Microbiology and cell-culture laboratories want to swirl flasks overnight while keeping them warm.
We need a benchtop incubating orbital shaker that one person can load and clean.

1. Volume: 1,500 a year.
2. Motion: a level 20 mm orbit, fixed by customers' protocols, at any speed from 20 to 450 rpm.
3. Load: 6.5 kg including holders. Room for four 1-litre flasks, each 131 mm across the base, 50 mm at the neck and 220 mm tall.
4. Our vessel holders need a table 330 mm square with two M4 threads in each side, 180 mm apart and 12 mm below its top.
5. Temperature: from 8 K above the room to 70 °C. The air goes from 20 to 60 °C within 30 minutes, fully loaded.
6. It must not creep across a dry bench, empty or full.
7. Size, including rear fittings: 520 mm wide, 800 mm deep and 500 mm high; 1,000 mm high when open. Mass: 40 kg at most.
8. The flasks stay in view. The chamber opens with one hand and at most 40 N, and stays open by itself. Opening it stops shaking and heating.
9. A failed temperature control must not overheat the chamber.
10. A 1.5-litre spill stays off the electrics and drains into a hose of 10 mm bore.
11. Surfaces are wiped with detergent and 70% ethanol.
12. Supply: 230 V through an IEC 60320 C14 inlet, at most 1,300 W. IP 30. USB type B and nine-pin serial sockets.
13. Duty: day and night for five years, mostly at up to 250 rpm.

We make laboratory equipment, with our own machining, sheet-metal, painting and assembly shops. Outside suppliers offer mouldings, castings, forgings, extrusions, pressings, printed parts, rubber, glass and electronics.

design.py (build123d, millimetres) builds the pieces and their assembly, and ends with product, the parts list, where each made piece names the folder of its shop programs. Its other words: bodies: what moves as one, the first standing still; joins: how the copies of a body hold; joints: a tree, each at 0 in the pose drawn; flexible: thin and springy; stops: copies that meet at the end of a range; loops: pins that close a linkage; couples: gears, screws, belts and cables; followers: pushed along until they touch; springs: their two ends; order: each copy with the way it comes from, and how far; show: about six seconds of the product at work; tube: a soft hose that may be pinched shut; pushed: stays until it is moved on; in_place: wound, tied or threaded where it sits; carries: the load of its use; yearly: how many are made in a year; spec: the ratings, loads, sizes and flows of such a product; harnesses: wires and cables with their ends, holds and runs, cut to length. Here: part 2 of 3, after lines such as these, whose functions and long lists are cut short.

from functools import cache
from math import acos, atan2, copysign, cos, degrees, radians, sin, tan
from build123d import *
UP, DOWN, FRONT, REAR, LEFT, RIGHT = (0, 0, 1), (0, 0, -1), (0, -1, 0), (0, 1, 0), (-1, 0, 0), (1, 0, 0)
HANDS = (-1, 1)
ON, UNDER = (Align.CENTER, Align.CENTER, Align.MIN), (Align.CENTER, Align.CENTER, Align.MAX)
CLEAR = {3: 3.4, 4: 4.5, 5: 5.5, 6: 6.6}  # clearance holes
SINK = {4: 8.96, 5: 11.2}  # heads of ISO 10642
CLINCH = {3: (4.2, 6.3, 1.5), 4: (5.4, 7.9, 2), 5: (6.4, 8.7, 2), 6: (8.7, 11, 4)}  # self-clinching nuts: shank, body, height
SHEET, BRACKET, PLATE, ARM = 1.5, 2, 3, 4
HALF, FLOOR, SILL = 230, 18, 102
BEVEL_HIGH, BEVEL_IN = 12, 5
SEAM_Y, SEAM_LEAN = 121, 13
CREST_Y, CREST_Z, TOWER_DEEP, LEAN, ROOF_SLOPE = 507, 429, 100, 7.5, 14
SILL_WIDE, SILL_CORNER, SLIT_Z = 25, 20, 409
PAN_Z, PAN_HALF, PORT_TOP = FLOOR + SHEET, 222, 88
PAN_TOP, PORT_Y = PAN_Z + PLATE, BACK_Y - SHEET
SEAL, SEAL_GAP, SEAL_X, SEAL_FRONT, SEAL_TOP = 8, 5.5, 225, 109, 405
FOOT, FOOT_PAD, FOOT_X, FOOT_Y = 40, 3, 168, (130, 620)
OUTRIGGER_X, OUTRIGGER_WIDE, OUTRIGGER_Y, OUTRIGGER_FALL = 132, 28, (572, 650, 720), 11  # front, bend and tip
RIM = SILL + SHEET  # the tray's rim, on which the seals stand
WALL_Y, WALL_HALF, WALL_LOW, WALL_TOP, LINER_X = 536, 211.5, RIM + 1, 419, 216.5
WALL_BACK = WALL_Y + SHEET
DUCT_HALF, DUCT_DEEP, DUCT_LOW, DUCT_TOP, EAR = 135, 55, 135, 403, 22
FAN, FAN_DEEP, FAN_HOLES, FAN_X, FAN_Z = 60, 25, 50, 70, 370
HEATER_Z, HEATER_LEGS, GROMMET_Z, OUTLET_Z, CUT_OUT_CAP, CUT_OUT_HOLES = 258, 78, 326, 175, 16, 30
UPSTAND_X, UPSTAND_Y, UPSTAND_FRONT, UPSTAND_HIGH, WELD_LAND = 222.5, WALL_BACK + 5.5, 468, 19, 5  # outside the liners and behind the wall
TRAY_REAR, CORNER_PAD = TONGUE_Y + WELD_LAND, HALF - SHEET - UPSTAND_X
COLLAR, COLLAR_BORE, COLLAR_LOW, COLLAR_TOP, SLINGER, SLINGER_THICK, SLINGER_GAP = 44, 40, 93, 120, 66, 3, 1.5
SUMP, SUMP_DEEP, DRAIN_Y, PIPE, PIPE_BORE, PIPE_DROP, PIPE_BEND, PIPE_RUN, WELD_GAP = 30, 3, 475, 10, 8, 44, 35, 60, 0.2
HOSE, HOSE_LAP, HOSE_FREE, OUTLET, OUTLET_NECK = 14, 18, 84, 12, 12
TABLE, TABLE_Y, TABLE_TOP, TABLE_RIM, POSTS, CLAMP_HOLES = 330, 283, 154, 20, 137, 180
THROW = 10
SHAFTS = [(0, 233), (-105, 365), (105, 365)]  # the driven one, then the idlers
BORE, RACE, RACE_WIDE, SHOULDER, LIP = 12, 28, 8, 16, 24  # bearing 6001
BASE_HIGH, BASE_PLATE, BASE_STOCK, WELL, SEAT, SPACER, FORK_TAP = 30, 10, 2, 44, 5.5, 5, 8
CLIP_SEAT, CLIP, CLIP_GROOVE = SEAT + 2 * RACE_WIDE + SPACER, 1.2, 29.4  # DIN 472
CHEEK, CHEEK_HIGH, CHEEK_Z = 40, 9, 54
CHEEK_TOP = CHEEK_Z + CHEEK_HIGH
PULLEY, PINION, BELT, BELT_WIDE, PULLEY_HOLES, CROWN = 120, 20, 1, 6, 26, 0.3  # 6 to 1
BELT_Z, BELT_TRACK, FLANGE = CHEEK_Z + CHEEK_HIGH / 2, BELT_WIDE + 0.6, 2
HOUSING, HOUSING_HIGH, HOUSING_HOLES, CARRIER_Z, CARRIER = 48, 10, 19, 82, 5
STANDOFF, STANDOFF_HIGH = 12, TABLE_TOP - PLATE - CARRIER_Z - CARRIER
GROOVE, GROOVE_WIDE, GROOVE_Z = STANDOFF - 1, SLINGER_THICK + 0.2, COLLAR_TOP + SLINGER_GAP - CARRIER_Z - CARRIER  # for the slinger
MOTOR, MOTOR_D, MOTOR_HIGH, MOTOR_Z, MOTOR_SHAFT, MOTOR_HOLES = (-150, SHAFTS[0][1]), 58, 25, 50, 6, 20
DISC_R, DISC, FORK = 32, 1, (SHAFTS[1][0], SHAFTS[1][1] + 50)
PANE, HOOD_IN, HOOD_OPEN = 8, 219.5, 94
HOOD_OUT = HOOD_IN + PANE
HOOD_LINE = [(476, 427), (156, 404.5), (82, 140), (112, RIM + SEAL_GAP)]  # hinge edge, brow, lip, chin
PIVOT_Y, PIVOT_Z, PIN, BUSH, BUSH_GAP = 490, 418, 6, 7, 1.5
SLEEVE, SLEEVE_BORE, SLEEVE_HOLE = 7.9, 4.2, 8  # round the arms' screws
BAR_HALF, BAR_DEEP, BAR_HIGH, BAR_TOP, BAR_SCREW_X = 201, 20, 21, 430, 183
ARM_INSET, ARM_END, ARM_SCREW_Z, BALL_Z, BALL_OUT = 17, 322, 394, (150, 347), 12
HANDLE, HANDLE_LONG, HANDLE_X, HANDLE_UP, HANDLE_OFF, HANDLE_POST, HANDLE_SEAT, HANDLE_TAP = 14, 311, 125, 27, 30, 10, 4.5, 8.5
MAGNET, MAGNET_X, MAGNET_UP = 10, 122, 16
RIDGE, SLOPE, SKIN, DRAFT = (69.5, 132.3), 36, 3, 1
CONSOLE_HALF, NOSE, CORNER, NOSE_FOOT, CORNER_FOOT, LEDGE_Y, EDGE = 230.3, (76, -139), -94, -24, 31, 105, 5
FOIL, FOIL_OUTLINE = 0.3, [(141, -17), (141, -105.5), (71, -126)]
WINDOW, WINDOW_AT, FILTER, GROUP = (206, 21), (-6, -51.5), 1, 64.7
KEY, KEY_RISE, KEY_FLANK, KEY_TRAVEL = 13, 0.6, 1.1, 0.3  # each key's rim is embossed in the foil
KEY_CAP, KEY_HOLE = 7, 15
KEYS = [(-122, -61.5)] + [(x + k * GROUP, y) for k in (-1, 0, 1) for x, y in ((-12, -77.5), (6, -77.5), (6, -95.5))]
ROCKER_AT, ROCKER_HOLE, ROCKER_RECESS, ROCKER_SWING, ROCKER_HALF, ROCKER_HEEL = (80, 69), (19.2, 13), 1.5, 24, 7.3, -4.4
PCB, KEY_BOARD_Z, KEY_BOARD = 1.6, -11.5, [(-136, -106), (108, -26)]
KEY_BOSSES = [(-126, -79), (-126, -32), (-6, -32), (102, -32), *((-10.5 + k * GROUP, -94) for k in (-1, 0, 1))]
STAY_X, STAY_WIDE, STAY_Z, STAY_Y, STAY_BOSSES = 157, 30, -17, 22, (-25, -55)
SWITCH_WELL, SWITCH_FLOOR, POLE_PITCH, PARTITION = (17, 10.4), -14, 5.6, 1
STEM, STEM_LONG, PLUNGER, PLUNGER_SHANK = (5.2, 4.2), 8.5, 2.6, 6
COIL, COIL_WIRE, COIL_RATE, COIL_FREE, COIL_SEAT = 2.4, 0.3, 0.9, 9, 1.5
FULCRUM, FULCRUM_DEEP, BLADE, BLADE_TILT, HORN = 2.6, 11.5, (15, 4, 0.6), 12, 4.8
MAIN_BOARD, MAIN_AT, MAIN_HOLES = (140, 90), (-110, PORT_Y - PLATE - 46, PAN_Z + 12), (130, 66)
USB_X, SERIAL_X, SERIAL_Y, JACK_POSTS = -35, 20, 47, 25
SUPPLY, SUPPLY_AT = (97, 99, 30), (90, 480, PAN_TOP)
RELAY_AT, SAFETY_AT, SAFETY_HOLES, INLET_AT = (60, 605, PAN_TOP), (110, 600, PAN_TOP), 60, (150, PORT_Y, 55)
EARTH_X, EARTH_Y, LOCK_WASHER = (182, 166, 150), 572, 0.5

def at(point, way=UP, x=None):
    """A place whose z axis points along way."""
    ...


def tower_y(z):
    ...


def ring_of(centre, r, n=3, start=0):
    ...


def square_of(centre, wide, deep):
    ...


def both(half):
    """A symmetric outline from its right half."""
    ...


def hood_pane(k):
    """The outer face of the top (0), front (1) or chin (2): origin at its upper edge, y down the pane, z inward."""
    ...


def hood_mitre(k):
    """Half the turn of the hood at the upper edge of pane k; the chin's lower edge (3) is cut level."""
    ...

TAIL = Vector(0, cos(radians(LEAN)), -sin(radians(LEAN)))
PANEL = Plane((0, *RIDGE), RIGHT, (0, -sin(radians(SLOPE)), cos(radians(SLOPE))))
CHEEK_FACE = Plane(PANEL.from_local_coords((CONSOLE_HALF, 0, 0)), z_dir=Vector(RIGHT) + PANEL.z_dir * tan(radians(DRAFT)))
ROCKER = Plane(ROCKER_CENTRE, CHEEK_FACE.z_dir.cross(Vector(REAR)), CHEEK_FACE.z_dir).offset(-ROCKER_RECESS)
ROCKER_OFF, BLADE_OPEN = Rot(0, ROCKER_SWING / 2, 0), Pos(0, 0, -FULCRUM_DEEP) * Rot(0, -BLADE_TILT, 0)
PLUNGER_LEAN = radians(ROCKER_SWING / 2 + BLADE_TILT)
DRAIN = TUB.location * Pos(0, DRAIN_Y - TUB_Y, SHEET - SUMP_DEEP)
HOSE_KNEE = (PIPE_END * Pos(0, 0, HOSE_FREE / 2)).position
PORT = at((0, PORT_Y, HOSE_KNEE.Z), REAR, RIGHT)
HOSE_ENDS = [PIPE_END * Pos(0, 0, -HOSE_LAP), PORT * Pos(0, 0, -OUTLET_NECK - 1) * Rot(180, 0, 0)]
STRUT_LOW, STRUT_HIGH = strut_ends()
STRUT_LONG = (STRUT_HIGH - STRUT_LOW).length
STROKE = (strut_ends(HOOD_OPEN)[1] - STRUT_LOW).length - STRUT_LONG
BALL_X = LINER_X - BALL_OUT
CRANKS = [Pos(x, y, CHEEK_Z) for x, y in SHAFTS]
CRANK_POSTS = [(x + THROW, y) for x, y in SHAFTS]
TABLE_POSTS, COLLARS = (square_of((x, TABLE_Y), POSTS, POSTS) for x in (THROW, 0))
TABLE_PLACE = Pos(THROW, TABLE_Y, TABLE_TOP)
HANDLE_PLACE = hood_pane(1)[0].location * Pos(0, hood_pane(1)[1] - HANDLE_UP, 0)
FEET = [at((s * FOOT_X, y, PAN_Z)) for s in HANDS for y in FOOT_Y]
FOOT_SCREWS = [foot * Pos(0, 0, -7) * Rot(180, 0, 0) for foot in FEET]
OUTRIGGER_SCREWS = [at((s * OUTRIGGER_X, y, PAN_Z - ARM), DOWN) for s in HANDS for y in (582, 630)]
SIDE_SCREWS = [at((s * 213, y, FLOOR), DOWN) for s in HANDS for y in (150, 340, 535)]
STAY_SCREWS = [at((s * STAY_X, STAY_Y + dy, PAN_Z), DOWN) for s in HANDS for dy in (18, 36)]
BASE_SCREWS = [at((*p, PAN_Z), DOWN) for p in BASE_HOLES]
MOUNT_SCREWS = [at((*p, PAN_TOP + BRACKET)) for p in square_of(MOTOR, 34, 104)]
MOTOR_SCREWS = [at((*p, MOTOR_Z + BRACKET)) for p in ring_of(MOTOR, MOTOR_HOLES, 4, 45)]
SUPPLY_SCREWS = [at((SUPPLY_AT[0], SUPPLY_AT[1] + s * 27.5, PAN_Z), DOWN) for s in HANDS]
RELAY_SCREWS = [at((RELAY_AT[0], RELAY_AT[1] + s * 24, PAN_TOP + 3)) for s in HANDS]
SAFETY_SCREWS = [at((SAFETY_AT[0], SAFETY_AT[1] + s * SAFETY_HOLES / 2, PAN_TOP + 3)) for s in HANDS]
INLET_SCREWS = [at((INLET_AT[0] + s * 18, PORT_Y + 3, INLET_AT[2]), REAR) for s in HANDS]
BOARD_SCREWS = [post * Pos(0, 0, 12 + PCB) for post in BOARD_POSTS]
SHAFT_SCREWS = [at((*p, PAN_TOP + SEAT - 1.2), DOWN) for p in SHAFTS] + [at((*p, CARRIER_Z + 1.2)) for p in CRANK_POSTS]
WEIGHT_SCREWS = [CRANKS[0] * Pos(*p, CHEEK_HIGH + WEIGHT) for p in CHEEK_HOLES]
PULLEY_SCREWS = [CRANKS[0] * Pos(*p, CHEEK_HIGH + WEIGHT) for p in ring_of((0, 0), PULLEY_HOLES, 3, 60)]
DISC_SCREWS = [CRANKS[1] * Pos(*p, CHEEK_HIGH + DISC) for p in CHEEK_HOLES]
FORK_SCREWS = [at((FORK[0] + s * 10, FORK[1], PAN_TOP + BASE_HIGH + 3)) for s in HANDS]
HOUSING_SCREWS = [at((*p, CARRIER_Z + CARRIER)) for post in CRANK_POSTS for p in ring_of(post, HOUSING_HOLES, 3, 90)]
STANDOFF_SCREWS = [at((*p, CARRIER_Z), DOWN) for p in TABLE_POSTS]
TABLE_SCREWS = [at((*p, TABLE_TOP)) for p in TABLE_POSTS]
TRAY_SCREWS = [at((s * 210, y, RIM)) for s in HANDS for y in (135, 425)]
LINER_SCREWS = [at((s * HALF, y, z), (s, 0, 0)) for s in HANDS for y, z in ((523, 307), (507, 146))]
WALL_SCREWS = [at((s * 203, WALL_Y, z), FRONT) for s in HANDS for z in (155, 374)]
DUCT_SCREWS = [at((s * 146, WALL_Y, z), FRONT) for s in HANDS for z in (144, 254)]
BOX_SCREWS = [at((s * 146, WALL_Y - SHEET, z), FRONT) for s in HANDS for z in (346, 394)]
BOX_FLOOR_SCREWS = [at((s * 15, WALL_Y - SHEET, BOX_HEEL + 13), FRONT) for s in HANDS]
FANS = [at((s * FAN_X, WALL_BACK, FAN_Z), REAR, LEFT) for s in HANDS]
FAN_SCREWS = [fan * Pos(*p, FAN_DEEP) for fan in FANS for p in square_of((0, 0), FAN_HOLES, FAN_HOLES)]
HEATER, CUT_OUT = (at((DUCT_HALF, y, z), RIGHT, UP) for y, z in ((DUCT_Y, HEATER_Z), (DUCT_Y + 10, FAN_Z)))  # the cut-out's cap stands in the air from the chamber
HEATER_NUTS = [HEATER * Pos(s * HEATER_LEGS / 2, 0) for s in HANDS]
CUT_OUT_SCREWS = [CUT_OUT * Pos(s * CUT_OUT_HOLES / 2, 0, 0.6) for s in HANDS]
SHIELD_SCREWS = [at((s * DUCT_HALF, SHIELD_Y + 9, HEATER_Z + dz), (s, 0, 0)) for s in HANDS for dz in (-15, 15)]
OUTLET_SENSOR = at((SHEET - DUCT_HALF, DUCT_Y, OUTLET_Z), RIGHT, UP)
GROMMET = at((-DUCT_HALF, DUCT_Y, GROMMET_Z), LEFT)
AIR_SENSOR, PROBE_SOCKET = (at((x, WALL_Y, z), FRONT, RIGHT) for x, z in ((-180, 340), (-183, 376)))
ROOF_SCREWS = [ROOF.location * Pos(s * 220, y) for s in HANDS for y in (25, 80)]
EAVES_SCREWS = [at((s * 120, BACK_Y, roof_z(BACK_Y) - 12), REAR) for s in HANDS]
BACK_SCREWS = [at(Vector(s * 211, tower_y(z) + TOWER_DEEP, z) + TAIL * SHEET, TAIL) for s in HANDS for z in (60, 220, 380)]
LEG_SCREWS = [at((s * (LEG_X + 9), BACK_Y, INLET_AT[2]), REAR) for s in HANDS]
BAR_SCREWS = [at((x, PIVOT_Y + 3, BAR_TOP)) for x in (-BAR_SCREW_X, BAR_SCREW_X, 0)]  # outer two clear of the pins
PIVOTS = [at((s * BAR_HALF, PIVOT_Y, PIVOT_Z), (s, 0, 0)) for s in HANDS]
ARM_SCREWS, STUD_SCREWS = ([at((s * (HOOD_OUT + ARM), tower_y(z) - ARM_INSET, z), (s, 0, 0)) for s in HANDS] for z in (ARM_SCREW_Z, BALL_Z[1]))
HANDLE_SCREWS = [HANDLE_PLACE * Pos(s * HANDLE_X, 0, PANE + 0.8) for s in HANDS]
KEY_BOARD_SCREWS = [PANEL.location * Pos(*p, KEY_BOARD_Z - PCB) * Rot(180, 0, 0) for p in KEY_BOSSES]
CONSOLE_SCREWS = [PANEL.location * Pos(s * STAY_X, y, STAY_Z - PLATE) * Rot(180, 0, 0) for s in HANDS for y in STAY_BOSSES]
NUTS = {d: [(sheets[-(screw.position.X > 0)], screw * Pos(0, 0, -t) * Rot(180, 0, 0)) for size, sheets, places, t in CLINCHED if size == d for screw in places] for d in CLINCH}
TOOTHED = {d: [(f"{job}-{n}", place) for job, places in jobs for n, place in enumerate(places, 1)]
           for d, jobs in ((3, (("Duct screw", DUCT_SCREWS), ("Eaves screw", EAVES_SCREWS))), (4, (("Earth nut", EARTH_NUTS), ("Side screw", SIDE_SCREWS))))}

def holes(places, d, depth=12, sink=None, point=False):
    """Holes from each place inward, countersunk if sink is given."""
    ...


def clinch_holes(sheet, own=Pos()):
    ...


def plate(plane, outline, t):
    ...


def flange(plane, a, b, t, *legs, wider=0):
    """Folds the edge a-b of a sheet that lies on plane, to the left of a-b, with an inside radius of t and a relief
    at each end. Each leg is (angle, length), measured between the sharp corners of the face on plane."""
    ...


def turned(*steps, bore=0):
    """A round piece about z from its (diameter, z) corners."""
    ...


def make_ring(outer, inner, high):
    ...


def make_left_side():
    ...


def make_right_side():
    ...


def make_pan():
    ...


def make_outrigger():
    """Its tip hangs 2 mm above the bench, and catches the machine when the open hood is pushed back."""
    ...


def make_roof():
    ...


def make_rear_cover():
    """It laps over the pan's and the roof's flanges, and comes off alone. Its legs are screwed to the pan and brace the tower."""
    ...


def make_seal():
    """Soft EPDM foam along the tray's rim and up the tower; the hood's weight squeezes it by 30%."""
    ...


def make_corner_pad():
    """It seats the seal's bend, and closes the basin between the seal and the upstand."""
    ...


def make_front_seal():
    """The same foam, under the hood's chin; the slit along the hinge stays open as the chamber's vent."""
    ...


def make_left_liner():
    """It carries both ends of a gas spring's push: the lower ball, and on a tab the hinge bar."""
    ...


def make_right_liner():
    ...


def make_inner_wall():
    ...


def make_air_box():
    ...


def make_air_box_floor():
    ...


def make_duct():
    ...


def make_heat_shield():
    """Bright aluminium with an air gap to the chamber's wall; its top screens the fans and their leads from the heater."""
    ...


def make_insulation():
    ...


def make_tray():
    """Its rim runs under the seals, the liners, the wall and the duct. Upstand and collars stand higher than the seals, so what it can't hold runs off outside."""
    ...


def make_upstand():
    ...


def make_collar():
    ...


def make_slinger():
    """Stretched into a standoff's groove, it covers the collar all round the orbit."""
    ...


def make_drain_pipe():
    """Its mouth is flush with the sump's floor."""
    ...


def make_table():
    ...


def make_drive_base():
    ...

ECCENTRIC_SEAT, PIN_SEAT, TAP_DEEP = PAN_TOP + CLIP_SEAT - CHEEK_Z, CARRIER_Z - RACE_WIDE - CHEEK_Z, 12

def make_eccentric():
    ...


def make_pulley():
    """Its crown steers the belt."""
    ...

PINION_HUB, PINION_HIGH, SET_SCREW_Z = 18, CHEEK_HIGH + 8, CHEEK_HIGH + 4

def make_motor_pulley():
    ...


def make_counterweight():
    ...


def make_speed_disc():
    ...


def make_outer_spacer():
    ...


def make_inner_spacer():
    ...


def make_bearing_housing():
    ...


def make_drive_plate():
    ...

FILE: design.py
def make_standoff():
    """M6 below and M4 above, so that the table's screw always lets go first."""
    with BuildPart() as standoff:
        Cylinder(STANDOFF / 2, STANDOFF_HIGH, align=ON)
        chamfer(standoff.edges().filter_by(GeomType.CIRCLE), 0.5)
        with Locations((0, 0, GROOVE_Z)):
            add(make_ring(STANDOFF, GROOVE, GROOVE_WIDE), mode=Mode.SUBTRACT)
        holes([at((0, 0, 0), DOWN)], 6, TAP_DEEP, point=True)
        holes([at((0, 0, STANDOFF_HIGH))], 4, TAP_DEEP, point=True)
    return standoff.part


def make_motor_mount():
    plane, own, drop = Plane((0, 0, 0), LEFT, DOWN), Pos(-MOTOR[0], -MOTOR[1], -MOTOR_Z - BRACKET), MOTOR_Z - PAN_TOP
    with BuildPart() as mount:
        add(plate(plane, both([(30, -38), (30, 38)]), BRACKET))
        for s in HANDS:
            flange(plane, (s * 30, s * 38), (-s * 30, s * 38), BRACKET, (90, drop), (-90, 23))
        holes([Pos()], 16)
        holes([own * screw for screw in MOTOR_SCREWS], CLEAR[3])
        with BuildSketch(Plane.XY.offset(-drop)):
            with Locations(*((own * screw).position + (0, 0, drop) for screw in MOUNT_SCREWS)):
                SlotOverall(12, CLEAR[4])  # the belt is tensioned along these
        extrude(amount=-BRACKET, mode=Mode.SUBTRACT)
    return mount.part


# Hood
def make_pane(k):
    """The top, front or chin, mitred to its neighbours."""
    long, (start, end) = hood_pane(k)[1], (PANE * tan(radians(hood_mitre(j))) for j in (k, k + 1))
    with BuildPart() as pane:
        add(plate(Plane.YZ.offset(-HOOD_IN), [(0, 0), (long, 0), (long - end, PANE), (start, PANE)], 2 * HOOD_IN))
        if k == 1:
            holes([Pos(s * HANDLE_X, long - HANDLE_UP, PANE) for s in HANDS], 5)
        if k == 2:
            holes([Pos(s * MAGNET_X, long - MAGNET_UP, PANE) for s in HANDS], MAGNET + 0.1)
    return pane.part


def make_hood_top():
    return make_pane(0)


def make_hood_front():
    return make_pane(1)


def make_hood_chin():
    return make_pane(2)


def make_hood_side():
    notch, low, gap = BAR_TOP - 2 * ARM, RIM + SEAL_GAP, SEAL_GAP / cos(radians(LEAN))
    with BuildPart() as side:
        with BuildSketch(Plane.YZ) as outline:
            Polygon(*HOOD_LINE, (tower_y(low) - gap, low), (tower_y(notch) - gap, notch), (HOOD_LINE[0][0], notch), align=None)
            fillet(outline.vertices().sort_by_distance((tower_y(low), low, 0))[0], SILL_CORNER - SEAL_GAP)
            fillet(outline.vertices().sort_by_distance((HOOD_LINE[0][0], notch, 0))[0], 3)
            with Locations(*((tower_y(z) - ARM_INSET, z) for z in (ARM_SCREW_Z, BALL_Z[1]))):
                Circle(SLEEVE_HOLE / 2, mode=Mode.SUBTRACT)
        extrude(amount=PANE / 2, both=True)
    return side.part


def make_sleeve():
    """The screw clamps it between arm and plate; the polycarbonate bears on its smooth outside."""
    return make_ring(SLEEVE, SLEEVE_BORE, PANE)


@cache
def make_left_arm():
    plane, front, rear = Plane.YZ.offset(-HOOD_OUT - ARM), PIVOT_Y - 11, PIVOT_Y + 8
    edge, bend = lambda z, s: (tower_y(z) - ARM_INSET + s * (BAR_DEEP / 2 - 0.5), z), BAR_TOP - 3 * ARM
    with BuildPart() as arm:
        add(plate(plane, [(rear, BAR_TOP), (front, BAR_TOP), (front, bend), edge(400, -1), edge(ARM_END + 14, -1), edge(ARM_END, 0.4), edge(ARM_END, 1), (rear, bend)], ARM))
        flange(plane, (rear, BAR_TOP), (front, BAR_TOP), ARM, (90, HOOD_OUT + ARM - BAR_HALF - BUSH_GAP), (90, BAR_HIGH - 1))
        holes(ARM_SCREWS + STUD_SCREWS, CLEAR[4], sink=SINK[4])
        holes([PIVOTS[0] * Rot(180, 0, 0)], BUSH, 2 * ARM)
    return arm.part


def make_right_arm():
    return mirror(make_left_arm(), Plane.YZ)


def make_clamp_plate():
    pitch = (ARM_SCREW_Z - BALL_Z[1]) / cos(radians(LEAN))
    with BuildPart() as clamp:
        with BuildSketch():
            with Locations((0, pitch / 2)):
                RectangleRounded(BAR_DEEP, pitch + BAR_DEEP, 4)
            Circle(CLEAR[4] / 2, mode=Mode.SUBTRACT)
            with Locations((0, pitch)):
                Circle(2, mode=Mode.SUBTRACT)
        extrude(amount=ARM / 2, both=True)
    return clamp.part


PIN_LONG, PIN_DEEP, BAR_NOSE = 24, 11.5, 8


def make_hinge_bar():
    """An extrusion about the hinge's axis."""
    own = Pos(0, -PIVOT_Y, -PIVOT_Z)
    with BuildPart() as bar:
        with BuildSketch(Plane.YZ) as section:
            with Locations((0, BAR_TOP - BAR_HIGH / 2 - PIVOT_Z)):
                Rectangle(BAR_DEEP, BAR_HIGH)
            fillet(section.vertices().sort_by_distance((-BAR_DEEP, BAR_HIGH, 0))[0], BAR_NOSE)
        extrude(amount=BAR_HALF, both=True)
        holes([own * pivot for pivot in PIVOTS], PIN, PIN_DEEP + 1, point=True)
        holes([own * screw for screw in BAR_SCREWS], CLEAR[4], BAR_HIGH, SINK[4])
    return bar.part


def make_handle():
    with BuildPart() as handle:
        Cylinder(HANDLE / 2, HANDLE_LONG, rotation=(0, 90, 0))
        chamfer(handle.edges().filter_by(GeomType.CIRCLE), 1)
        holes([Pos(s * HANDLE_X, 0, HANDLE / 2) for s in HANDS], HANDLE_POST, HANDLE / 2 - HANDLE_SEAT)
        holes([Pos(s * HANDLE_X, 0, HANDLE_SEAT) for s in HANDS], 4, HANDLE_TAP, point=True)
    return handle.part


def make_handle_post():
    return make_ring(HANDLE_POST - 0.2, CLEAR[4], HANDLE_OFF - HANDLE_SEAT)


# Console
def console_rim():
    """The planes in which the open underside, the seam and the bevels of both cheeks lie; each looks outward."""
    knee = CHEEK_FACE.intersect(Axis((0, CORNER_FOOT, FLOOR + BEVEL_HIGH), RIGHT))
    return [Plane((0, 0, FLOOR), z_dir=DOWN), Plane((0, SEAM_Y - 0.3, SILL), z_dir=(0, 1, -tan(radians(SEAM_LEAN)))),
            *(Plane((s * knee.X, knee.Y, knee.Z), z_dir=(s, 0, -0.1)) for s in HANDS)]


@cache
def console_hull(inset=0):
    """The faceted body, as it stands in the product, or the room inside it; it runs on past the rim."""
    nose, corner = (PANEL.from_local_coords(p) for p in (NOSE, (CONSOLE_HALF, CORNER)))
    foot = Vector(nose.X, NOSE_FOOT, FLOOR)
    below = foot + (foot - nose) / 2
    facet = Plane(nose, z_dir=(Vector(HALF, CORNER_FOOT, FLOOR) - nose).cross(corner - nose))
    edge = Plane(PANEL.from_local_coords((CONSOLE_HALF - EDGE, 0, 0)), z_dir=Vector(RIGHT) + PANEL.z_dir)
    with BuildPart() as hull:
        with BuildSketch(Plane.YZ) as section:
            Polygon((nose.Y, nose.Z), (below.Y, below.Z), (SEAM_Y + 15, below.Z), (SEAM_Y + 15, SILL), (LEDGE_Y, SILL), RIDGE, align=None)
            fillet(section.vertices().sort_by_distance((LEDGE_Y, SILL, 0))[0], SKIN / 2)  # the ledge's root under the hood's chin
            if inset:
                offset(amount=-inset, kind=Kind.INTERSECTION)
        extrude(amount=HALF + 10, dir=RIGHT)
        for plane in (CHEEK_FACE, facet, edge):
            split(bisect_by=plane.offset(-inset), keep=Keep.BOTTOM)
        mirror(about=Plane.YZ)
        fillet([e for e in hull.edges() if e.center().Z > FLOOR and e.center().Y < SEAM_Y + 5], SKIN / 2 if inset else SKIN)
    return hull.part


def foil_outline(grow=0):
    with BuildSketch() as outline:
        Polygon(*both(FOIL_OUTLINE[::-1]), align=None)
        fillet(outline.vertices(), 3)
        if grow:
            offset(amount=grow)
    return outline.sketch


def console_bosses():
    """What stands on the console's inside, in its own axes."""
    with BuildPart() as bosses:
        for places, d, pilot, low in ((KEY_BOSSES, 6.4, 2.3, KEY_BOARD_Z), ([(s * STAY_X, y) for s in HANDS for y in STAY_BOSSES], 7.6, 2.8, STAY_Z)):
            with Locations(*((*p, low) for p in places)):
                Cone(d / 2, d / 2 + 0.2, -low - SKIN, align=ON)
                with Locations((0, 0, -low - SKIN)):
                    Cone(d / 2 + 0.2, d / 2 + 1, 0.8, align=UNDER)
                Cone(pilot / 2 + 0.05, pilot / 2 - 0.05, -low - SKIN, align=ON, mode=Mode.SUBTRACT)
    return bosses.part


def console_openings():
    """The foil's recess, the window with its rebate, and the key holes, in the console's own axes."""
    with BuildPart() as openings:
        extrude(foil_outline(0.8), FOIL, DOWN)
        with BuildSketch():
            with Locations(WINDOW_AT):
                RectangleRounded(WINDOW[0] + 6.6, WINDOW[1] + 6.6, 1)
        extrude(amount=-FOIL - FILTER)
        with BuildSketch():
            with Locations(WINDOW_AT):
                RectangleRounded(*WINDOW, 1)
            with Locations(*KEYS):
                Circle(KEY_HOLE / 2)
        extrude(amount=-SKIN)
    return openings.part


def rocker_opening():
    """The sloped recess and the hole for the mains switch, as they stand in the product."""
    with BuildPart() as opening:
        with BuildSketch(ROCKER):
            Rectangle(ROCKER_HOLE[0] + 4, ROCKER_HOLE[1] + 4)
        with BuildSketch(ROCKER.offset(2 * ROCKER_RECESS)):
            Rectangle(ROCKER_HOLE[0] + 18, ROCKER_HOLE[1] + 18)
        loft(ruled=True)
        with BuildSketch(ROCKER):
            Rectangle(*ROCKER_HOLE)
        extrude(amount=ROCKER_RECESS - SKIN)
    return opening.part


def make_console():
    with BuildPart() as shell:
        add(console_hull())
        for plane in console_rim():  # the bevels are no deeper than the wall allows
            split(bisect_by=plane, keep=Keep.BOTTOM)
        add([console_hull(SKIN), rocker_opening()], mode=Mode.SUBTRACT)
    with BuildPart() as console:
        add(PANEL.to_local_coords(shell.part))
        add(console_bosses())
        add(console_openings(), mode=Mode.SUBTRACT)
    return console.part


def flat_foil():
    with BuildPart() as foil:
        with BuildSketch():
            add(foil_outline())
        extrude(amount=FOIL)
    return foil.part


def key_rims():
    crest = KEY / 2 - KEY_FLANK
    with BuildPart() as rims:
        with Locations(*KEYS):
            Cone(KEY / 2, crest + 0.1, KEY_RISE, align=ON)
            Cone(2 * crest - KEY / 2, crest - 0.1, KEY_RISE, align=ON, mode=Mode.SUBTRACT)
    return rims.part


def make_key_foil():
    """Closed over the keys and the window; round the window it is stuck to the filter."""
    with BuildPart() as foil:
        add([flat_foil(), Pos(0, 0, FOIL) * key_rims()])
        add(key_rims(), mode=Mode.SUBTRACT)
    return foil.part


def make_display_filter():
    with BuildPart() as pane:
        with BuildSketch():
            RectangleRounded(WINDOW[0] + 6, WINDOW[1] + 6, 1)
        extrude(amount=FILTER)
    return pane.part


def make_console_stay():
    plane, top = Plane((0, STAY_Y, 0), LEFT, REAR), PANEL.offset(STAY_Z).intersect(Axis((0, STAY_Y, 0), UP)).Z
    half = STAY_WIDE / 2
    with BuildPart() as stay:
        add(plate(plane, both([(half, PAN_TOP), (half, top)]), PLATE))
        flange(plane, (half, top), (-half, top), PLATE, (90 - SLOPE, 54))
        flange(plane, (-half, PAN_TOP), (half, PAN_TOP), PLATE, (90, 44))
        clinch_holes("Console stay-2", Pos(-STAY_X, 0))
        holes([Pos(-STAY_X, 0) * screw for screw in CONSOLE_SCREWS], 3.9)
    return stay.part


def make_key_board():
    (x0, y0), (x1, y1) = KEY_BOARD
    with BuildPart() as board:
        add(plate(Plane.XY, [(x0, y0), (x1, y0), (x1, y1), (x0, y1)], PCB))
        holes([Pos(*p, PCB) for p in KEY_BOSSES], 3.2)
    return board.part


def make_main_board():
    with BuildPart() as board:
        Box(*MAIN_BOARD, PCB, align=ON)
        holes([Pos(*p, PCB) for p in square_of((0, 0), *MAIN_HOLES) + [(SERIAL_X + s * JACK_POSTS / 2, SERIAL_Y - 9.2) for s in HANDS]], 3.2)  # the last two hold the D-sub
    return board.part


# Bought parts
@cache
def make_screw(name):
    """A screw by its standard's name, with its origin where the head bears."""
    kind, size = name.split()
    d, long = map(float, size.lstrip("M").split("x"))
    head = {"ISO7380": [(d, 0), (1.9 * d if d < 6 else 10.5, 0), (1.7 * d, 0.22 * d), (0.8 * d, 0.55 * d)], "ISO10642": [(d, -0.62 * d), (2.24 * d, 0)],
            "TAPPING": [(d, 0), (1.88 * d, 0), (1.88 * d, 0.48 * d), (1.25 * d, 0.83 * d)], "ISO4026": [(d, 0)]}[kind]
    with BuildPart() as screw:
        add(turned((0.2 * d, -long), (d, 0.8 * d - long), *head) if kind == "TAPPING" else turned((0.78 * d, -long), (d, 0.12 * d - long), *head))
        with BuildSketch(Plane.XY.offset(head[-1][1])):
            RegularPolygon(0.3 * d, 6, major_radius=False)
        extrude(amount=-0.35 * d, mode=Mode.SUBTRACT)
    return screw.part


def make_nut(d, flats, high):
    with BuildPart() as nut:
        with BuildSketch():
            RegularPolygon(flats / 2, 6, major_radius=False)
            Circle(d / 2, mode=Mode.SUBTRACT)
        extrude(amount=high)
    return nut.part


def make_clinch_nut(d):
    shank, body, high = CLINCH[d]
    return turned((shank, -0.9), (shank, 0), (body, 0), (body, high), bore=d)


def make_foot():
    return turned((11, -7), (11, FOOT_PAD - PAN_Z), (FOOT - 2, FOOT_PAD - PAN_Z), (FOOT, 0), bore=5.3)


def make_foot_pad():
    return make_ring(FOOT - 3, 11, FOOT_PAD)


def make_grommet():
    return turned((18, -SHEET - 2), (18, -SHEET), (14, -SHEET), (14, 0), (18, 0), (18, 2), bore=3.2)


def make_air_sensor(long=22):
    return turned((8, -12), (8, 0), (12, 0), (12, 3), (4, 3), (4, long))


def make_probe_socket():
    return turned((8, -14), (8, 0), (13, 0), (13, 3), (10, 3), (10, 8), (6, 8), (6, 0))


def make_drain_outlet():
    """A barb for a 10 mm hose at each end; its origin lies on the outside of the wall."""
    inner, outer = -OUTLET_NECK - 16, 17
    return turned((9.6, inner), (11.2, inner + 4), (10.2, inner + 4), (10.2, -OUTLET_NECK), (OUTLET, -OUTLET_NECK), (OUTLET, 0), (19, 0), (19, 2.5),
                  (10.2, 2.5), (10.2, outer - 4), (11.2, outer - 4), (9.6, outer), bore=PIPE_BORE)


def make_hinge_pin():
    """A grooved pin, as its ridges stand in the hole."""
    return turned((4.8, 0), (PIN, 0.6), (PIN + 0.08, PIN_DEEP - 3), (PIN, PIN_DEEP - 3), (PIN, PIN_LONG - 0.6), (4.8, PIN_LONG))


def make_hinge_bush():
    return turned((11, BUSH_GAP - 0.5), (11, BUSH_GAP), (BUSH + 0.04, BUSH_GAP), (BUSH + 0.04, BUSH_GAP + ARM), bore=PIN + 0.05)


def make_hood_switch():
    with BuildPart() as reed:
        Box(23, 12, 6, align=ON)
    return reed.part


def make_circlip():
    with BuildPart() as clip:
        add(make_ring(CLIP_GROOVE, LIP, CLIP))
        with Locations((RACE / 2, 0)):
            Box(8, 7, 4, mode=Mode.SUBTRACT)
    return clip.part


def make_belt():
    span, big, small = SHAFTS[0][0] - MOTOR[0], PULLEY / 2, PINION / 2
    lean = acos((small - big) / span)
    with BuildPart() as belt:
        with BuildSketch():
            for grow, mode in ((BELT, Mode.ADD), (0, Mode.SUBTRACT)):
                a, b = ((x + (r + grow) * cos(lean), (r + grow) * sin(lean)) for x, r in ((0, big), (-span, small)))
                with BuildLine():
                    ThreePointArc(a, (big + grow, 0), (a[0], -a[1]))
                    Line(a, b)
                    ThreePointArc(b, (-span - small - grow, 0), (b[0], -b[1]))
                    Line((b[0], -b[1]), (a[0], -a[1]))
                make_face(mode=mode)
        extrude(amount=BELT_WIDE / 2, both=True)
    return belt.part


def make_motor():
    with BuildPart() as motor:
        Cylinder(MOTOR_D / 2, MOTOR_HIGH, align=UNDER)
        Cylinder(7.9, BRACKET, align=ON)
        holes([Pos(0, 0, BRACKET)], MOTOR_SHAFT + 0.05, 20)
        holes([Pos(*p) for p in ring_of((0, 0), MOTOR_HOLES, 4, 45)], 3, 6)
    return motor.part


def make_motor_shaft():
    with BuildPart() as shaft:
        add(turned((MOTOR_SHAFT - 0.01, -18 + BRACKET), (MOTOR_SHAFT - 0.01, CHEEK_Z + PINION_HIGH - MOTOR_Z)))
        with Locations((MOTOR_SHAFT / 2, 0, CHEEK_Z - MOTOR_Z + 4)):
            Box(1, MOTOR_SHAFT, PINION_HIGH, align=ON, mode=Mode.SUBTRACT)
    return shaft.part


def make_fork_sensor():
    slot, reach = CHEEK_TOP + DISC / 2 - PAN_TOP - BASE_HIGH, FORK[1] - SHAFTS[1][1] - DISC_R
    with BuildPart() as fork:
        Box(27, 8, 3, align=ON)
        with Locations((0, -reach / 2 - 2, 0)):
            Box(10, reach + 12, slot + 6, align=ON)
        with Locations((0, -reach - 7, slot)):
            Box(10, 20, 4, mode=Mode.SUBTRACT)
        with Locations((0, -reach - 7, 0)):
            Box(10, 20, slot - 6, align=ON, mode=Mode.SUBTRACT)
        holes([Pos(s * 10, 0, 3) for s in HANDS], CLEAR[3])
    return fork.part


def make_fan():
    with BuildPart() as fan:
        with BuildSketch():
            RectangleRounded(FAN, FAN, 4)
            Circle(FAN / 2 - 1.5, mode=Mode.SUBTRACT)
            with GridLocations(FAN_HOLES, FAN_HOLES, 2, 2):
                Circle(CLEAR[3] / 2, mode=Mode.SUBTRACT)
        extrude(amount=FAN_DEEP)
        with Locations((0, 0, FAN_DEEP)):
            Cylinder(13, FAN_DEEP - 3, align=UNDER)
            with PolarLocations(0, 2):
                Box(FAN - 2, 3, 3, align=UNDER, rotation=(0, 0, 45))
        with Locations((0, 0, FAN_DEEP / 2)):
            with PolarLocations(19.5, 7):
                Box(15, 14, 1, rotation=(45, 0, 0))
    return fan.part


def make_heater():
    """A finned element bent to a W; its origin lies on the outside of the wall that it is screwed through."""
    far, near, pitch = -215, -25, HEATER_LEGS / 3
    fins = [(d, z + dz) for z in range(far + 3, near - 2, 5) for d, dz in ((8.5, 0), (24, 0), (24, 0.5), (8.5, 0.5))]
    with BuildPart() as heater:
        with Locations(*((s * pitch / 2, 0) for s in HANDS)):
            add(turned((8.5, far), *fins, (8.5, near)))
        with Locations(*((s * HEATER_LEGS / 2, 0) for s in HANDS)):
            add(turned((8.5, far), *fins, (8.5, -SHEET - 3), (18, -SHEET - 3), (18, -SHEET), (12, -SHEET), (12, 10), (8, 10), (8, 16)))
            with Locations((0, 0, 16)):
                Box(6.3, 0.8, 9, align=ON)
        for x, z, axis in ((-pitch, far, REAR), (0, near, FRONT), (pitch, far, REAR)):
            with BuildSketch(Plane.XY.offset(z)):
                with Locations((x + pitch / 2, 0)):
                    Circle(4.25)
            revolve(axis=Axis((x, 0, z), axis), revolution_arc=180)
    return heater.part


def make_cut_out():
    with BuildPart() as cut_out:
        with BuildSketch():
            SlotOverall(CUT_OUT_HOLES + 7, 8)
            with Locations(*((s * CUT_OUT_HOLES / 2, 0) for s in HANDS)):
                Circle(CLEAR[3] / 2, mode=Mode.SUBTRACT)
        extrude(amount=0.6)
        add(turned((CUT_OUT_CAP, -5), (CUT_OUT_CAP, 12)))
        with Locations(*((0, s * 5, 12) for s in HANDS)):
            Box(6.3, 0.8, 9, align=ON)
    return cut_out.part


def make_supply():
    with BuildPart() as supply:
        Box(*SUPPLY, align=ON)
        with Locations((0, SUPPLY[1] / 2, 18)):
            Box(SUPPLY[0] - 4, 28, 20, align=ON, mode=Mode.SUBTRACT)
        holes([at((0, s * 27.5, 0), DOWN) for s in HANDS], 3, 5)
    return supply.part


RELAY_TABS = square_of((0, 0), 26, 30)


def make_relay():
    with BuildPart() as relay:
        Box(45, 58, 3, align=ON)
        Box(45, 38, 23, align=ON)
        with Locations(*((*p, 23) for p in RELAY_TABS)):
            Box(6.3, 0.8, 9, align=ON)
        holes([Pos(0, s * 24, 3) for s in HANDS], CLEAR[4])
    return relay.part


SAFETY_TABS = {"A1": (-8, -18), "A2": (8, -18), "L": (-8, 0), "N": (8, 0), "L2": (-8, 16), "N2": (8, 16)}


def make_safety_relay():
    with BuildPart() as relay:
        Box(34, SAFETY_HOLES + 9, 3, align=ON)
        Box(34, 50, 23, align=ON)
        with Locations(*((*p, 23) for p in SAFETY_TABS.values())):
            Box(6.3, 0.8, 9, align=ON)
        holes([Pos(0, s * SAFETY_HOLES / 2, 3) for s in HANDS], CLEAR[4])
    return relay.part


INLET_TABS = {"L": (-7, -6), "N": (7, -6), "PE": (0, 8)}


def make_inlet():
    """IEC 60320 C14: pins 4 x 2, 14 apart, the earth pin 4 off and longer."""
    with BuildPart() as inlet:
        with BuildSketch():
            RectangleRounded(44, 34, 4)
        extrude(amount=3)
        with BuildSketch():
            RectangleRounded(27, 31, 2)
        extrude(amount=-28)
        with BuildSketch(Plane.XY.offset(3)):
            Polygon(*both([(12.2, -3), (12.2, 8), (7, 13.2)]), align=None)
        extrude(amount=-17, dir=UP, mode=Mode.SUBTRACT)
        for x, y, long in ((-7, 3, 12), (7, 3, 12), (0, 7, 15)):
            with Locations((x, y, -14)):
                Box(2, 4, long, align=ON)
        with Locations((0, -10, 3)):
            Box(22, 8, 1, align=ON)
        with Locations(*((*p, -28) for p in INLET_TABS.values())):
            Box(0.8, 6.3, 9, align=UNDER)
        holes([Pos(s * 18, 0, 3) for s in HANDS], CLEAR[3])
    return inlet.part


ROCKER_TABS = square_of((0, 0), 10, 7)


def make_mains_switch():
    """The partition between its poles stops the rocker. Each pole has a cradle, a rest and a fixed contact; these and the tabs are drawn as one with the case"""
    stop = (ROCKER_OFF * Pos(ROCKER_HALF, 0, ROCKER_HEEL)).position
    contact = (BLADE_OPEN * Pos(-BLADE[0] / 2, 0, -BLADE[2])).position
    with BuildPart() as switch:
        Box(21, 15, 2, align=ON)
        Box(19, 12.8, 15, align=UNDER)
        add(plate(Plane.XZ.offset(-3), both([(9.5, -8), (10.1, ROCKER_RECESS - SKIN)]), 6))  # barbs
        with Locations((0, 0, 2)):
            Box(*SWITCH_WELL, 2 - SWITCH_FLOOR, align=UNDER, mode=Mode.SUBTRACT)
        with Locations((0, 0, SWITCH_FLOOR)):
            Box(SWITCH_WELL[0], PARTITION, stop.Z - SWITCH_FLOOR, align=ON)
            with GridLocations(1, POLE_PITCH, 1, 2):
                Box(FULCRUM, BLADE[1], -SWITCH_FLOOR - FULCRUM_DEEP - FULCRUM / 2 + 0.3, align=ON)
            with GridLocations(-2 * contact.X, POLE_PITCH, 2, 2):
                Box(1.5, BLADE[1], contact.Z - SWITCH_FLOOR, align=ON)
        with Locations(*((0, s * POLE_PITCH / 2, -FULCRUM_DEEP) for s in HANDS)):
            Cylinder(FULCRUM / 2, BLADE[1], rotation=(90, 0, 0), mode=Mode.SUBTRACT)
        with Locations(*((*p, -15) for p in ROCKER_TABS)):
            Box(0.8, 4.8, 7, align=UNDER)
        holes([at((0, 6, 0), REAR)], 2.1, 12)
    return switch.part


def make_rocker():
    with BuildPart() as rocker:
        add(plate(Plane.XZ.offset(-5), [(0, 2.6), *both([(ROCKER_HALF, 3.7), (ROCKER_HALF, ROCKER_HEEL)])], 10))
        Cylinder(1, 11.8, rotation=(90, 0, 0))
        with GridLocations(1, POLE_PITCH, 1, 2):  # a hollow stem for each spring and plunger
            Box(*STEM, STEM_LONG, align=UNDER)
        holes([Pos(0, s * POLE_PITCH / 2, COIL_SEAT) for s in HANDS], PLUNGER + 0.1)
    return rocker.part


def make_plunger():
    with BuildPart() as plunger:
        Cylinder(PLUNGER / 2, PLUNGER_SHANK, align=ON)
        Sphere(PLUNGER / 2)
    return plunger.part


def make_contact_blade():
    """A seesaw that tips as the plunger slides over its fulcrum; by its horns the rocker's stem forces a stuck contact apart."""
    horn = STEM_LONG * sin(PLUNGER_LEAN) + STEM[0] / 2 * cos(PLUNGER_LEAN) - FULCRUM_DEEP * sin(radians(BLADE_TILT))
    with BuildPart() as blade:
        with BuildSketch(Plane.XZ):
            Circle(FULCRUM / 2)
            split(bisect_by=Plane.XZ)
            Rectangle(BLADE[0], BLADE[2], align=(Align.CENTER, Align.MAX))
            with GridLocations(2 * horn + BLADE[2], 1, 2, 1):
                Rectangle(BLADE[2], HORN, align=(Align.CENTER, Align.MIN))
        extrude(amount=BLADE[1] / 2, both=True)
    return blade.part


def make_serial_socket():
    """D-sub, nine pins, right-angled, with its jack posts; the origin lies on the board under its flange."""
    with BuildPart() as socket:
        Box(31, 12, 12.5, align=(Align.CENTER, Align.MAX, Align.MIN))
        with BuildSketch(Plane.XZ) as shell:
            with Locations((0, 6.25)):
                Trapezoid(17, 8, 80, rotation=180)
            fillet(shell.vertices(), 2)
            with Locations(*((s * JACK_POSTS / 2, 6.25) for s in HANDS)):
                RegularPolygon(2.4, 6, major_radius=False)
                Circle(1.4, mode=Mode.SUBTRACT)
        extrude(amount=-6)
        holes([at((2.77 * k / 2, 6, 6.25 + (1.42 if k % 2 == 0 else -1.42)), REAR) for k in range(-4, 5)], 1.1, 5)
    return socket.part


def make_key_switch():
    with BuildPart() as switch:
        Box(6, 6, 3.5, align=ON)
        holes([Pos(0, 0, 3.5)], 3.6, 0.5)
        with Locations((0, 0, 3)):
            Cylinder(2.4, 1 + KEY_TRAVEL, align=UNDER, mode=Mode.SUBTRACT)
    return switch.part


def make_key():
    top = -FOIL - KEY_BOARD_Z
    return turned((4.7, 2), (4.7, 3), (3.5, 3), (3.5, top - 2.5), (KEY_CAP, top - 2.5), (KEY_CAP, top - 0.4), (KEY_CAP - 1.5, top))


def make_readout():
    """Four digits of seven segments, 14.2 high at a pitch of 12.7."""
    with BuildPart() as readout:
        Box(50.3, 19, 8, align=ON)
        with BuildSketch(Plane.XY.offset(8)):
            with GridLocations(12.7, 1, 4, 1):
                with Locations((-1, -6.4), (0, 0), (1, 6.4)):
                    SlotOverall(5.2, 1.4)
                with Locations(*((x + y / 6.4, y) for x, y in square_of((0, 0), 7, 6.4))):
                    SlotOverall(5.2, 1.4, rotation=81)
        extrude(amount=-0.5, mode=Mode.SUBTRACT)
    return readout.part


def ball_socket():
    with BuildPart() as socket:
        Sphere(9)
        split(bisect_by=Plane.YZ.offset(4.5), keep=Keep.BOTTOM)
        Sphere(5.03, mode=Mode.SUBTRACT)
        holes([at((5, 0, 0), RIGHT)], 7.5, 5)
    return socket.part


STRUT_TUBE, STRUT_NECK, STRUT_GUIDE = 170, 25, 15


def make_strut_rod():
    piston = STRUT_LONG - STRUT_TUBE + STRUT_GUIDE + STROKE
    with BuildPart() as rod:
        add(ball_socket())
        add(turned((8, 7), (8, 18), (6, 18), (6, piston), (12.9, piston), (12.9, piston + 8)))
    return rod.part


def make_strut_tube():
    with BuildPart() as tube:
        add(ball_socket())
        add(turned((14, -STRUT_TUBE), (15, 1 - STRUT_TUBE), (15, -STRUT_NECK - 2), (12, -STRUT_NECK), (12, -6)))
        holes([at((0, 0, -STRUT_TUBE), DOWN)], 6.05, STRUT_GUIDE)
        holes([at((0, 0, STRUT_GUIDE - STRUT_TUBE), DOWN)], 13, STROKE + 20)
    return tube.part


def make_ball_stud(male):
    """A 10 mm ball after DIN 71803, on an M6 stud or tapped M4."""
    out = (LINER_X if male else HOOD_IN - ARM) - BALL_X
    with BuildPart() as stud:
        add(make_nut(5, 10, out - 5.5))
        Cylinder(2.75, out, align=ON)
        with Locations((0, 0, out)):
            Sphere(5)
        if male:
            Cylinder(3, 9, align=UNDER)
        else:
            holes([at((0, 0, 0), DOWN)], 4, 5.5)
    return stud.part


def make_hose():
    with BuildPart() as hose:
        with BuildLine():
            FilletPolyline(HOSE_ENDS[0].position, HOSE_KNEE, HOSE_ENDS[1].position, radius=1000)
        with BuildSketch(Plane(HOSE_ENDS[0])):
            Circle(HOSE / 2)
            Circle(PIPE / 2 - 0.15, mode=Mode.SUBTRACT)
        sweep()
    return hose.part


def make_tie_mount(sheet):
    """A push-in saddle for a cable tie."""
    with BuildPart() as mount:
        add(turned((4, -sheet - 2), (6.4, -sheet - 0.5), (6.4, -sheet), (4.9, -sheet), (4.9, 0)))
        Box(12, 10, 5, align=ON)
        with Locations((0, 0, 2.5)):
            Box(12, 4.5, 2, mode=Mode.SUBTRACT)
    return mount.part


def on_washers(places):
    return [place * Pos(0, 0, LOCK_WASHER) for place in places]

# Screws by their job: the standard part and where it goes. Those of the drive and hood carry a locking patch that is not drawn
SCREWS = {
    "Foot screw": ("ISO7380 M5x12", FOOT_SCREWS), "Side screw": ("ISO7380 M4x8", on_washers(SIDE_SCREWS)), "Stay screw": ("ISO7380 M4x8", STAY_SCREWS),
    "Base screw": ("ISO7380 M6x12", BASE_SCREWS), "Mount screw": ("ISO7380 M4x8", MOUNT_SCREWS), "Motor screw": ("ISO7380 M3x6", MOTOR_SCREWS),
    "Supply screw": ("ISO7380 M3x6", SUPPLY_SCREWS), "Relay screw": ("ISO7380 M4x8", RELAY_SCREWS + SAFETY_SCREWS), "Inlet screw": ("ISO7380 M3x8", INLET_SCREWS),
    "Board screw": ("ISO7380 M3x6", BOARD_SCREWS), "Shaft screw": ("ISO7380 M5x10", SHAFT_SCREWS), "Weight screw": ("ISO10642 M5x16", WEIGHT_SCREWS),
    "Pulley screw": ("ISO10642 M4x16", PULLEY_SCREWS), "Disc screw": ("ISO7380 M5x8", DISC_SCREWS), "Fork screw": ("ISO7380 M3x8", FORK_SCREWS),
    "Housing screw": ("ISO7380 M4x12", HOUSING_SCREWS), "Standoff screw": ("ISO7380 M6x12", STANDOFF_SCREWS), "Table screw": ("ISO10642 M4x12", TABLE_SCREWS),
    "Tray screw": ("ISO7380 M3x6", on_washers(TRAY_SCREWS)), "Liner screw": ("ISO7380 M4x8", LINER_SCREWS), "Wall screw": ("ISO7380 M4x8", WALL_SCREWS),
    "Duct screw": ("ISO7380 M3x6", on_washers(DUCT_SCREWS)), "Box screw": ("ISO7380 M3x6", BOX_SCREWS), "Box floor screw": ("ISO7380 M3x6", BOX_FLOOR_SCREWS),
    "Fan screw": ("ISO7380 M3x30", FAN_SCREWS), "Cut-out screw": ("ISO7380 M3x6", CUT_OUT_SCREWS), "Shield screw": ("ISO7380 M3x6", SHIELD_SCREWS),
    "Roof screw": ("ISO7380 M3x6", ROOF_SCREWS), "Leg screw": ("ISO7380 M4x8", LEG_SCREWS), "Outrigger screw": ("ISO7380 M4x10", OUTRIGGER_SCREWS),
    "Cover screw": ("ISO7380 M3x6", BACK_SCREWS), "Eaves screw": ("ISO7380 M3x6", on_washers(EAVES_SCREWS)), "Bar screw": ("ISO10642 M4x30", BAR_SCREWS[:2]),
    "Middle screw": ("ISO10642 M4x25", BAR_SCREWS[2:]), "Arm screw": ("ISO10642 M4x16", ARM_SCREWS), "Stud screw": ("ISO10642 M4x20", STUD_SCREWS),
    "Handle screw": ("ISO7380 M4x40", HANDLE_SCREWS), "Key board screw": ("TAPPING 2.9x9.5", KEY_BOARD_SCREWS), "Console screw": ("TAPPING 3.5x13", CONSOLE_SCREWS),
    "Set screw": ("ISO4026 M4x6", [at((MOTOR[0] + MOTOR_SHAFT / 2 + 5.5, MOTOR[1], CHEEK_Z + SET_SCREW_Z), RIGHT)]),
}
WELL_BEARINGS = [Pos(*p, PAN_TOP + z) for p in SHAFTS for z in (SEAT, SEAT + RACE_WIDE + SPACER)]
BEARINGS = WELL_BEARINGS + [Pos(*p, CARRIER_Z - RACE_WIDE) for p in CRANK_POSTS]


def placed(piece, places):
    return [place * piece for place in places]


def screws(job):
    return placed(make_screw(SCREWS[job][0]), SCREWS[job][1])


def clinch_nuts(d):
    return placed(make_clinch_nut(d), [place for _, place in NUTS[d]])


def toothed_washers(d):
    return placed(make_ring(2 * d, d + 0.3, LOCK_WASHER), [place for _, place in TOOTHED[d]])


if __name__ == "__main__":
    struts = [[at(ball + (s * BALL_X, 0, 0), STRUT_HIGH - STRUT_LOW, (s, 0, 0)) for s in HANDS] for ball in (STRUT_LOW, STRUT_HIGH)]
    keys = [PANEL.location * Pos(*p, KEY_BOARD_Z) for p in KEYS]
    assembly = Compound(children=[
        Location() * make_pan(),  # Pan-1
        Location() * make_left_side(),  # Left side-1
        Location() * make_right_side(),  # Right side-1
        Location() * make_roof(),  # Roof-1
        Location() * make_rear_cover(),  # Rear cover-1
        *placed(make_seal(), [Pos(s * SEAL_X, 0) for s in HANDS]),  # Seal
        Pos(0, SEAL_FRONT + SEAL / 2, RIM) * make_front_seal(),  # Front seal-1
        *placed(make_corner_pad(), [Pos(s * (UPSTAND_X + CORNER_PAD / 2), 0) for s in HANDS]),  # Corner pad
        *placed(make_foot(), FEET),  # Foot
        *placed(make_foot_pad(), [foot * Pos(0, 0, -PAN_Z) for foot in FEET]),  # Foot pad
        *placed(make_outrigger(), [Pos(s * OUTRIGGER_X, 0) for s in HANDS]),  # Outrigger
        Location() * make_left_liner(),  # Left liner-1
        Location() * make_right_liner(),  # Right liner-1
        *placed(make_ring(7.1, 4, 12), [screw * Pos(0, 0, LINER_X - HALF) for screw in LINER_SCREWS]),  # Liner standoff
        Location() * make_inner_wall(),  # Inner wall-1
        Location() * make_air_box(),  # Air box-1
        Location() * make_air_box_floor(),  # Air box floor-1
        Location() * make_duct(),  # Duct-1
        at((0, WALL_BACK + DUCT_DEEP, (DUCT_LOW + DUCT_TOP) / 2 - 5), REAR, LEFT) * make_insulation(),  # Insulation-1
        *placed(make_fan(), FANS),  # Fan
        HEATER * make_heater(),  # Heater-1
        *placed(make_nut(12, 18, 6), HEATER_NUTS),  # Heater nut
        Location() * make_heat_shield(),  # Heat shield-1
        CUT_OUT * make_cut_out(),  # Cut-out-1
        GROMMET * make_grommet(),  # Grommet-1
        AIR_SENSOR * make_air_sensor(),  # Air sensor-1
        PROBE_SOCKET * make_probe_socket(),  # Probe socket-1
        OUTLET_SENSOR * make_air_sensor(100),  # Outlet sensor-1
        *placed(make_nut(8, 13, 4), [place * Pos(0, 0, -SHEET - 4) for place in (AIR_SENSOR, PROBE_SOCKET, OUTLET_SENSOR)]),  # Sensor nut
        Location() * make_tray(),  # Spill tray-1
        Location() * make_upstand(),  # Upstand-1
        *placed(make_collar(), [Pos(*p, COLLAR_LOW) for p in COLLARS]),  # Collar
        *placed(make_ring(7, 3.2, LOCK_WASHER), TRAY_SCREWS),  # Sealing washer
        DRAIN * make_drain_pipe(),  # Drain pipe-1
        Location() * make_hose(),  # Drain hose-1
        *placed(make_ring(HOSE + 1.2, HOSE - 0.4, 5), [place * Pos(0, 0, 3) for place in HOSE_ENDS]),  # Hose clip
        PORT * make_drain_outlet(),  # Drain outlet-1
        PORT * Pos(0, 0, -PLATE - 6) * make_nut(OUTLET, 18, 6),  # Drain nut-1
        *placed(make_slinger(), [Pos(*p, COLLAR_TOP + SLINGER_GAP) for p in TABLE_POSTS]),  # Slinger
        TABLE_PLACE * make_table(),  # Table-1
        *placed(make_standoff(), [Pos(*p, CARRIER_Z + CARRIER) for p in TABLE_POSTS]),  # Standoff
        Pos(THROW, TABLE_Y, CARRIER_Z) * make_drive_plate(),  # Drive plate-1
        *placed(make_bearing_housing(), [Pos(*p, CARRIER_Z - HOUSING_HIGH) for p in CRANK_POSTS]),  # Bearing housing
        Pos(*SHAFTS[0], PAN_TOP) * make_drive_base(),  # Drive base-1
        *placed(make_eccentric(), CRANKS),  # Eccentric
        *placed(make_ring(RACE, 17.7, RACE_WIDE), BEARINGS),  # Outer ring
        *placed(make_ring(17.1, BORE, RACE_WIDE), BEARINGS),  # Inner ring
        *placed(make_outer_spacer(), [Pos(*p, PAN_TOP + SEAT + RACE_WIDE) for p in SHAFTS]),  # Outer spacer
        *placed(make_inner_spacer(), [Pos(*p, PAN_TOP + SEAT + RACE_WIDE) for p in SHAFTS]),  # Inner spacer
        *placed(make_circlip(), [Pos(*p, PAN_TOP + CLIP_SEAT) for p in SHAFTS]),  # Circlip
        *placed(make_ring(15, 5.3, 1.2), [screw * Pos(0, 0, -1.2) for screw in SHAFT_SCREWS]),  # Shaft washer
        CRANKS[0] * make_pulley(),  # Pulley-1
        CRANKS[0] * Pos(0, 0, CHEEK_HIGH) * make_counterweight(),  # Counterweight-1
        CRANKS[1] * Pos(0, 0, CHEEK_HIGH) * make_speed_disc(),  # Speed disc-1
        Pos(*FORK, PAN_TOP + BASE_HIGH) * make_fork_sensor(),  # Fork sensor-1
        Pos(*MOTOR, MOTOR_Z + BRACKET) * make_motor_mount(),  # Motor mount-1
        Pos(*MOTOR, MOTOR_Z) * make_motor(),  # Motor-1
        Pos(*MOTOR, MOTOR_Z) * make_motor_shaft(),  # Motor shaft-1
        Pos(*MOTOR, CHEEK_Z) * make_motor_pulley(),  # Motor pulley-1
        Pos(*SHAFTS[0], BELT_Z) * make_belt(),  # Belt-1
        hood_pane(0)[0].location * make_hood_top(),  # Hood top-1
        hood_pane(1)[0].location * make_hood_front(),  # Hood front-1
        hood_pane(2)[0].location * make_hood_chin(),  # Hood chin-1
        *placed(make_hood_side(), [Pos(s * (HOOD_IN + PANE / 2), 0) for s in HANDS]),  # Hood side
        Location() * make_left_arm(),  # Left hinge arm-1
        Location() * make_right_arm(),  # Right hinge arm-1
        *placed(make_clamp_plate(), [at(STRUT_HIGH + (s * (HOOD_IN - ARM / 2), 0, 0), RIGHT, TAIL) for s in HANDS]),  # Clamp plate
        *placed(make_sleeve(), [screw * Pos(0, 0, -ARM - PANE) for screw in ARM_SCREWS + STUD_SCREWS]),  # Sleeve
        Pos(0, PIVOT_Y, PIVOT_Z) * make_hinge_bar(),  # Hinge bar-1
        *placed(make_hinge_pin(), [pivot * Pos(0, 0, -PIN_DEEP) for pivot in PIVOTS]),  # Hinge pin
        *placed(make_hinge_bush(), PIVOTS),  # Hinge bush
        HANDLE_PLACE * Pos(0, 0, -HANDLE_OFF) * make_handle(),  # Handle-1
